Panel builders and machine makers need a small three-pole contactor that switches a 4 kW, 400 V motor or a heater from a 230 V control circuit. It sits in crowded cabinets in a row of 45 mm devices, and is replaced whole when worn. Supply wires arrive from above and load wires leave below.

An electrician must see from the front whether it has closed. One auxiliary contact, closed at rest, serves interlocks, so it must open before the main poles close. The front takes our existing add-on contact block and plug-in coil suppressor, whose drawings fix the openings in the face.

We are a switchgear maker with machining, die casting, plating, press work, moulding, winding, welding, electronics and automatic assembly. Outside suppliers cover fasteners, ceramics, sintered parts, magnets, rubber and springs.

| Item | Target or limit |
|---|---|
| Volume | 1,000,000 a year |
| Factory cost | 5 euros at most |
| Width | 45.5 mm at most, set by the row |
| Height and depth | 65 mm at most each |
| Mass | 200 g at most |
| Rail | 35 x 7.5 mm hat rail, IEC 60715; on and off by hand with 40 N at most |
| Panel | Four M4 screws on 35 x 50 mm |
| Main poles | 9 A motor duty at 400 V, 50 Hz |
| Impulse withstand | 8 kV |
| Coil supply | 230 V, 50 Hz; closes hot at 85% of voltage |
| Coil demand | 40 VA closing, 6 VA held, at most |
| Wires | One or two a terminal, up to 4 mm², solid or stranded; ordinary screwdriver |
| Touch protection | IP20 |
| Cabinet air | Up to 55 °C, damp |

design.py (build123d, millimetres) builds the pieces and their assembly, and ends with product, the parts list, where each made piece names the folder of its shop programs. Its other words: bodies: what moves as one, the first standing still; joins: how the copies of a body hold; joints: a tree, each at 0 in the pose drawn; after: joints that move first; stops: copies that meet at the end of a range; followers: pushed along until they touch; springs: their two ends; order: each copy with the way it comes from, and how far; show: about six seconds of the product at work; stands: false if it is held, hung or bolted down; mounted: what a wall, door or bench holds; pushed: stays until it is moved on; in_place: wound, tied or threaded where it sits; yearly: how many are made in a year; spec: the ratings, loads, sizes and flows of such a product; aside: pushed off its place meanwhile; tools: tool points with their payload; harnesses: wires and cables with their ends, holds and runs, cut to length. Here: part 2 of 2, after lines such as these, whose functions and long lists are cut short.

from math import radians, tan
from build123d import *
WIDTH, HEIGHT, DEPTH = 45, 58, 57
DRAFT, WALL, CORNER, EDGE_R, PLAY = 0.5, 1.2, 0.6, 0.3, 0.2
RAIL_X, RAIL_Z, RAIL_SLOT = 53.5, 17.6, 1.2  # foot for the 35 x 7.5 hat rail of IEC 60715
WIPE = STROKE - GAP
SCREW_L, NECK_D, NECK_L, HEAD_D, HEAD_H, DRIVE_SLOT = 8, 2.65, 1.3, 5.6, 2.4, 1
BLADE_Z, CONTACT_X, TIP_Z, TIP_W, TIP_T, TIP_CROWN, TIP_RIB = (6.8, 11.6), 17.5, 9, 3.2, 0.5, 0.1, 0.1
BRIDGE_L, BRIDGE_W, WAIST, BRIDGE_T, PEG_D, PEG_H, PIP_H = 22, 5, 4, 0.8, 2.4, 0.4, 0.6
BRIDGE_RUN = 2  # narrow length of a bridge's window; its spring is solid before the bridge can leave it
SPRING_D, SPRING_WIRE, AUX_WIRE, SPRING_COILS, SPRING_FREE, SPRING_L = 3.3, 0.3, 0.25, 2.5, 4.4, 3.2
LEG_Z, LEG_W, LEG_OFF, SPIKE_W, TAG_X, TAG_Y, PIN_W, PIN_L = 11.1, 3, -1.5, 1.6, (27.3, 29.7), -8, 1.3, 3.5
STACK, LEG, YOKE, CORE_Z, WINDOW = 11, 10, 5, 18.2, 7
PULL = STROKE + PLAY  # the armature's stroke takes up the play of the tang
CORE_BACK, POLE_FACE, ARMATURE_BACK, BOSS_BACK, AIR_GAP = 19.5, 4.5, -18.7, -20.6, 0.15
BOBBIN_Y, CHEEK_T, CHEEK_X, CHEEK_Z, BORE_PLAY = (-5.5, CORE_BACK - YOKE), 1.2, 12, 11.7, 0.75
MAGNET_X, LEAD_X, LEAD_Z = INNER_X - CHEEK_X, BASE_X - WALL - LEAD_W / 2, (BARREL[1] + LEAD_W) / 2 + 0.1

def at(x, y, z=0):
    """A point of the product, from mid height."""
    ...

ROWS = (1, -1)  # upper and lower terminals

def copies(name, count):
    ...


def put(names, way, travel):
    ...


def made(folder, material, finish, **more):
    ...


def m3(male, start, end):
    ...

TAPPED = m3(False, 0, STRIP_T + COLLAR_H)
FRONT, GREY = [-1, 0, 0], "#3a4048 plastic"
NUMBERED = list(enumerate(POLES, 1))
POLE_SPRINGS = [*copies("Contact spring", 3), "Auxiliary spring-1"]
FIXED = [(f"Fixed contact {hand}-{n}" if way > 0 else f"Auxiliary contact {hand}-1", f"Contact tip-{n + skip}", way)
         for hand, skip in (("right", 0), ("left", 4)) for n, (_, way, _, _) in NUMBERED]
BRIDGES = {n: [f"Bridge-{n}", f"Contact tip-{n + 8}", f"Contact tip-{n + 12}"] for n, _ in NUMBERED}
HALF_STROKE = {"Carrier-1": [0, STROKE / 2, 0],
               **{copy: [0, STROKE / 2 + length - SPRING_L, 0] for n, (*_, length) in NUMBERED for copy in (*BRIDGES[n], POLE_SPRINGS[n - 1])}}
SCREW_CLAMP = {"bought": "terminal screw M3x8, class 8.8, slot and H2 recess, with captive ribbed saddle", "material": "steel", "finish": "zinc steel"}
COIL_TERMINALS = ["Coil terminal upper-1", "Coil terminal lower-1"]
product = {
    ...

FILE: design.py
    "pieces": {
        "Base": made("base", "PA6-GF30 V0", GREY),
        "Housing": made("housing", "PA6-GF30 V0", GREY),
        "Cover": made("cover", "PA6 V0", GREY),
        "Arc shield": made("arc_shield", "PA6-GF30 V0", GREY),
        "Carrier": made("carrier", "PBT-GF30 V0", "#12508f plastic"),
        "Bobbin": made("bobbin", "PBT-GF30 V0", "white plastic"),
        "Winding": made("winding", "copper winding", "copper"),
        "Coil wrap": made("coil_wrap", "insulation winding", "yellow plastic"),
        "Core": made("core", "electrical steel M400-50A", "steel"),
        "Armature": made("armature", "electrical steel M400-50A", "steel"),
        "Shading ring": made("shading_ring", "copper ETP", "copper", set=True),
        "Return spring": made("return_spring", "spring steel", "steel"),
        "Cushion": made("cushion", "rubber EPDM", "black rubber"),
        "Coil terminal upper": made("coil_terminal_upper", "brass C260", "tin", threads=TAPPED),
        "Coil terminal lower": made("coil_terminal_lower", "brass C260", "tin", threads=TAPPED),
        "Fixed contact right": made("fixed_contact_right", "brass C260", "silver", threads=TAPPED),
        "Fixed contact left": made("fixed_contact_left", "brass C260", "silver", threads=TAPPED),
        "Auxiliary contact right": made("auxiliary_contact_right", "brass C260", "silver", threads=TAPPED),
        "Auxiliary contact left": made("auxiliary_contact_left", "brass C260", "silver", threads=TAPPED),
        "Contact tip": made("contact_tip", "silver contact AgNi", "silver"),
        "Bridge": made("bridge", "brass C260", "brass"),
        "Contact spring": made("contact_spring", "stainless steel 304", "stainless steel"),
        "Auxiliary spring": made("auxiliary_spring", "stainless steel 304", "stainless steel"),
        "Clamp plate": {**SCREW_CLAMP, "grams": 0.35},
        "Terminal screw": {**SCREW_CLAMP, "grams": 0.75, "threads": m3(True, -NECK_L, -SCREW_L)},
        "Rail spring": made("rail_spring", "stainless spring steel 301", "stainless steel", flexible=True),
        "Label": made("label", "polyester film", "white plastic"),
    },
    "bodies": {
        "frame": ["Base-1"],
        "armature": ["Armature-1"],
        "carrier": ["Carrier-1"],
        **{f"bridge {n}": members for n, members in BRIDGES.items()},
    },
    "joins": [
        ["Housing-1", "Base-1", "snap"], ["Cover-1", "Housing-1", "snap"], ["Rail spring-1", "Base-1", "snap"],
        ["Winding-1", "Bobbin-1", "glue"],  # wound on under tension and varnished
        # Wrap, cushion and label are self-adhesive
        ["Coil wrap-1", "Winding-1", "glue"], ["Cushion-1", "Core-1", "glue"], ["Label-1", "Base-1", "glue"], ["Label-1", "Housing-1", "glue"],
        *[[ring, "Core-1", "stake"] for ring in copies("Shading ring", 2)],
        # Terminals and contacts hold by the barbs on their edges, not by a smooth press fit
        *[[terminal, "Bobbin-1", "press"] for terminal in COIL_TERMINALS],
        *[[contact, "Housing-1", "press"] for contact, _, _ in FIXED],
        # The tips are projection welded, with their crowns crossed
        *[[tip, contact, "weld"] for contact, tip, _ in FIXED],
        *[[f"Contact tip-{n + skip}", f"Bridge-{n}", "weld"] for n, _ in NUMBERED for skip in (8, 12)],
    ],
    "joints": [
        {"name": "pull in", "type": "slide", "on": "frame", "moves": "armature", "at": at(MAGNET_X, 0), "axis": [0, 1, 0], "range": [0, PULL]},
        # The tang's play lets the carrier run on beyond each end of its stroke
        {"name": "carry", "type": "slide", "on": "frame", "moves": "carrier", "at": at(CONTACT_X, 0), "axis": [0, 1, 0], "range": [-PLAY, PULL]},
        # A bridge's range is its working wipe; its window leaves more room behind it
        *[{"name": f"wipe {n}", "type": "slide", "on": "carrier", "moves": f"bridge {n}", "at": at(CONTACT_X, face), "axis": [0, 1, 0],
           "range": [-WIPE, 0]} for n, (_, _, face, _) in NUMBERED],
    ],
    "stops": [
        {"joint": "pull in", "at": 0, "between": ["Armature-1", "Base-1"]},
        {"joint": "pull in", "at": PULL, "between": ["Armature-1", "Core-1"]},
    ],
    "followers": [
        {"joint": "carry", "between": ["Carrier-1", "Armature-1"], "pushed": True},
        *[{"joint": f"wipe {n}", "between": [f"Contact tip-{n + 8}", f"Contact tip-{n}"], "toward": way} for n, (_, way, _, _) in NUMBERED],
    ],
    "springs": [
        {"copy": "Return spring-1", "from": ["frame", at(MAGNET_X, BOBBIN_Y[0])], "to": ["armature", at(MAGNET_X, ARMATURE_BACK + YOKE)]},
        *[{"copy": POLE_SPRINGS[n - 1], "from": ["carrier", at(CONTACT_X, face - way * (BRIDGE_T + length))],
           "to": [f"bridge {n}", at(CONTACT_X, face - way * BRIDGE_T)]} for n, (_, way, face, length) in NUMBERED],
    ],
    # The winder skeins each end of its wire fivefold, to the section of AWG32, and wraps it on the terminal's pin, where it is soldered
    "harnesses": [
        {"name": f"Coil lead {net}", "after": "Winding-1",
         "ends": {"coil": {"on": "Winding-1", "by": "lead", "at": at(LEAD_X, BOBBIN_Y[0] + CHEEK_T, row * LEAD_Z), "out": [0, -1, 0]},
                  "tag": {"on": terminal, "by": "solder", "at": at(TAG_X[0] + PIN_W, TAG_Y - PIN_L / 2, row * LEG_Z), "out": [0, 0, -row]}},
         "runs": [["coil", 8, "tag"]],
         "wires": [[net, "coil.1", "tag.1", "AWG32 red enamel", 0.02]]}
        for net, terminal, row in zip(("A1", "A2"), COIL_TERMINALS, ROWS)
    ],
    "order": [
        {"put": ["Base-1"]},
        {"group": "magnet", "steps": [
            {"put": ["Bobbin-1"]},
            put(COIL_TERMINALS, FRONT, 25),
            {"put": ["Winding-1"], "in_place": "wound"},
            {"put": ["Coil wrap-1"], "in_place": "wound"},
            {"group": "core", "steps": [{"put": ["Core-1"]}, put(copies("Shading ring", 2), [0, -1, 0], 5), put(["Cushion-1"], [0, 1, 0], 5)]},
            put(["@core"], [0, 1, 0], 15),
            put(["Return spring-1"], [0, -1, 0], 20),
            put(["Armature-1"], [0, -1, 0], 25)]},
        put(["@magnet"], FRONT, 45),  # a gripper holds it against its return spring
        {"group": "head", "steps": [
            {"put": ["Housing-1"]},
            {"group": "moving contacts", "steps": [
                {"put": ["Carrier-1"]},
                *[step for n, (_, way, _, length) in NUMBERED for step in (
                    {"group": f"tipped bridge {n}", "steps": [{"put": [f"Bridge-{n}"]}, put([f"Contact tip-{n + 8}", f"Contact tip-{n + 12}"], [0, way, 0], 5)]},
                    {"put": [f"@tipped bridge {n}"], "path": [[0, -way * (length - SPRING_L + BRIDGE_RUN + PLAY / 2), 0], [0, 0, 15]]})],
                put(POLE_SPRINGS, [0, 0, 1], 15)]},
            put(["@moving contacts"], FRONT, 50),
            *[step for n, (contact, tip, way) in enumerate(FIXED, 1) for step in (
                {"group": f"tipped contact {n}", "steps": [{"put": [contact]}, put([tip], [0, -way, 0], 10)]},
                {**put([f"@tipped contact {n}"], FRONT, 25), "aside": HALF_STROKE})],
            put(["Arc shield-1"], FRONT, 20)]},
        put(["@head"], FRONT, 40),
        *[put([f"Terminal screw-{n}", f"Clamp plate-{n}"], FRONT, 20) for n in range(1, 11)],
        put(["Cover-1"], FRONT, 15),
        put(["Rail spring-1"], [1, 0, 0], 8),
        put(["Label-1"], [0, 1, 0], 5),
    ],
    "show": [step for _ in range(2) for step in (
        {"move": {"pull in": PULL}, "seconds": 0.7}, {"move": {"pull in": PULL}, "seconds": 0.8},
        {"move": {"pull in": 0}, "seconds": 0.7}, {"move": {"pull in": 0}, "seconds": 0.8})],
    "stands": False,
    "mounted": ["Base-1"],
    "spec": {
        "size": [DEPTH, WIDTH, HEIGHT], "grams": 177,
        # The fault current needs an outside 25 A fuse, and 8 kV over 6.4 mm of air between the main poles a type test
        "volts": 400, "amps": 9, "hz": 50, "ka": 1, "bil_kv": 8, "watts_lost": 2, "ip": 20,
        "mates": [["Base-1", "DIN foot", at(RAIL_X, 0), FRONT]],
        # It is pressed down against the rail spring and swung out by hand; the tool is for the wires
        "swap": {"pull": FRONT, "grip": "Housing-1", "release": "Rail spring-1", "live": False, "tools": True},
    },
}
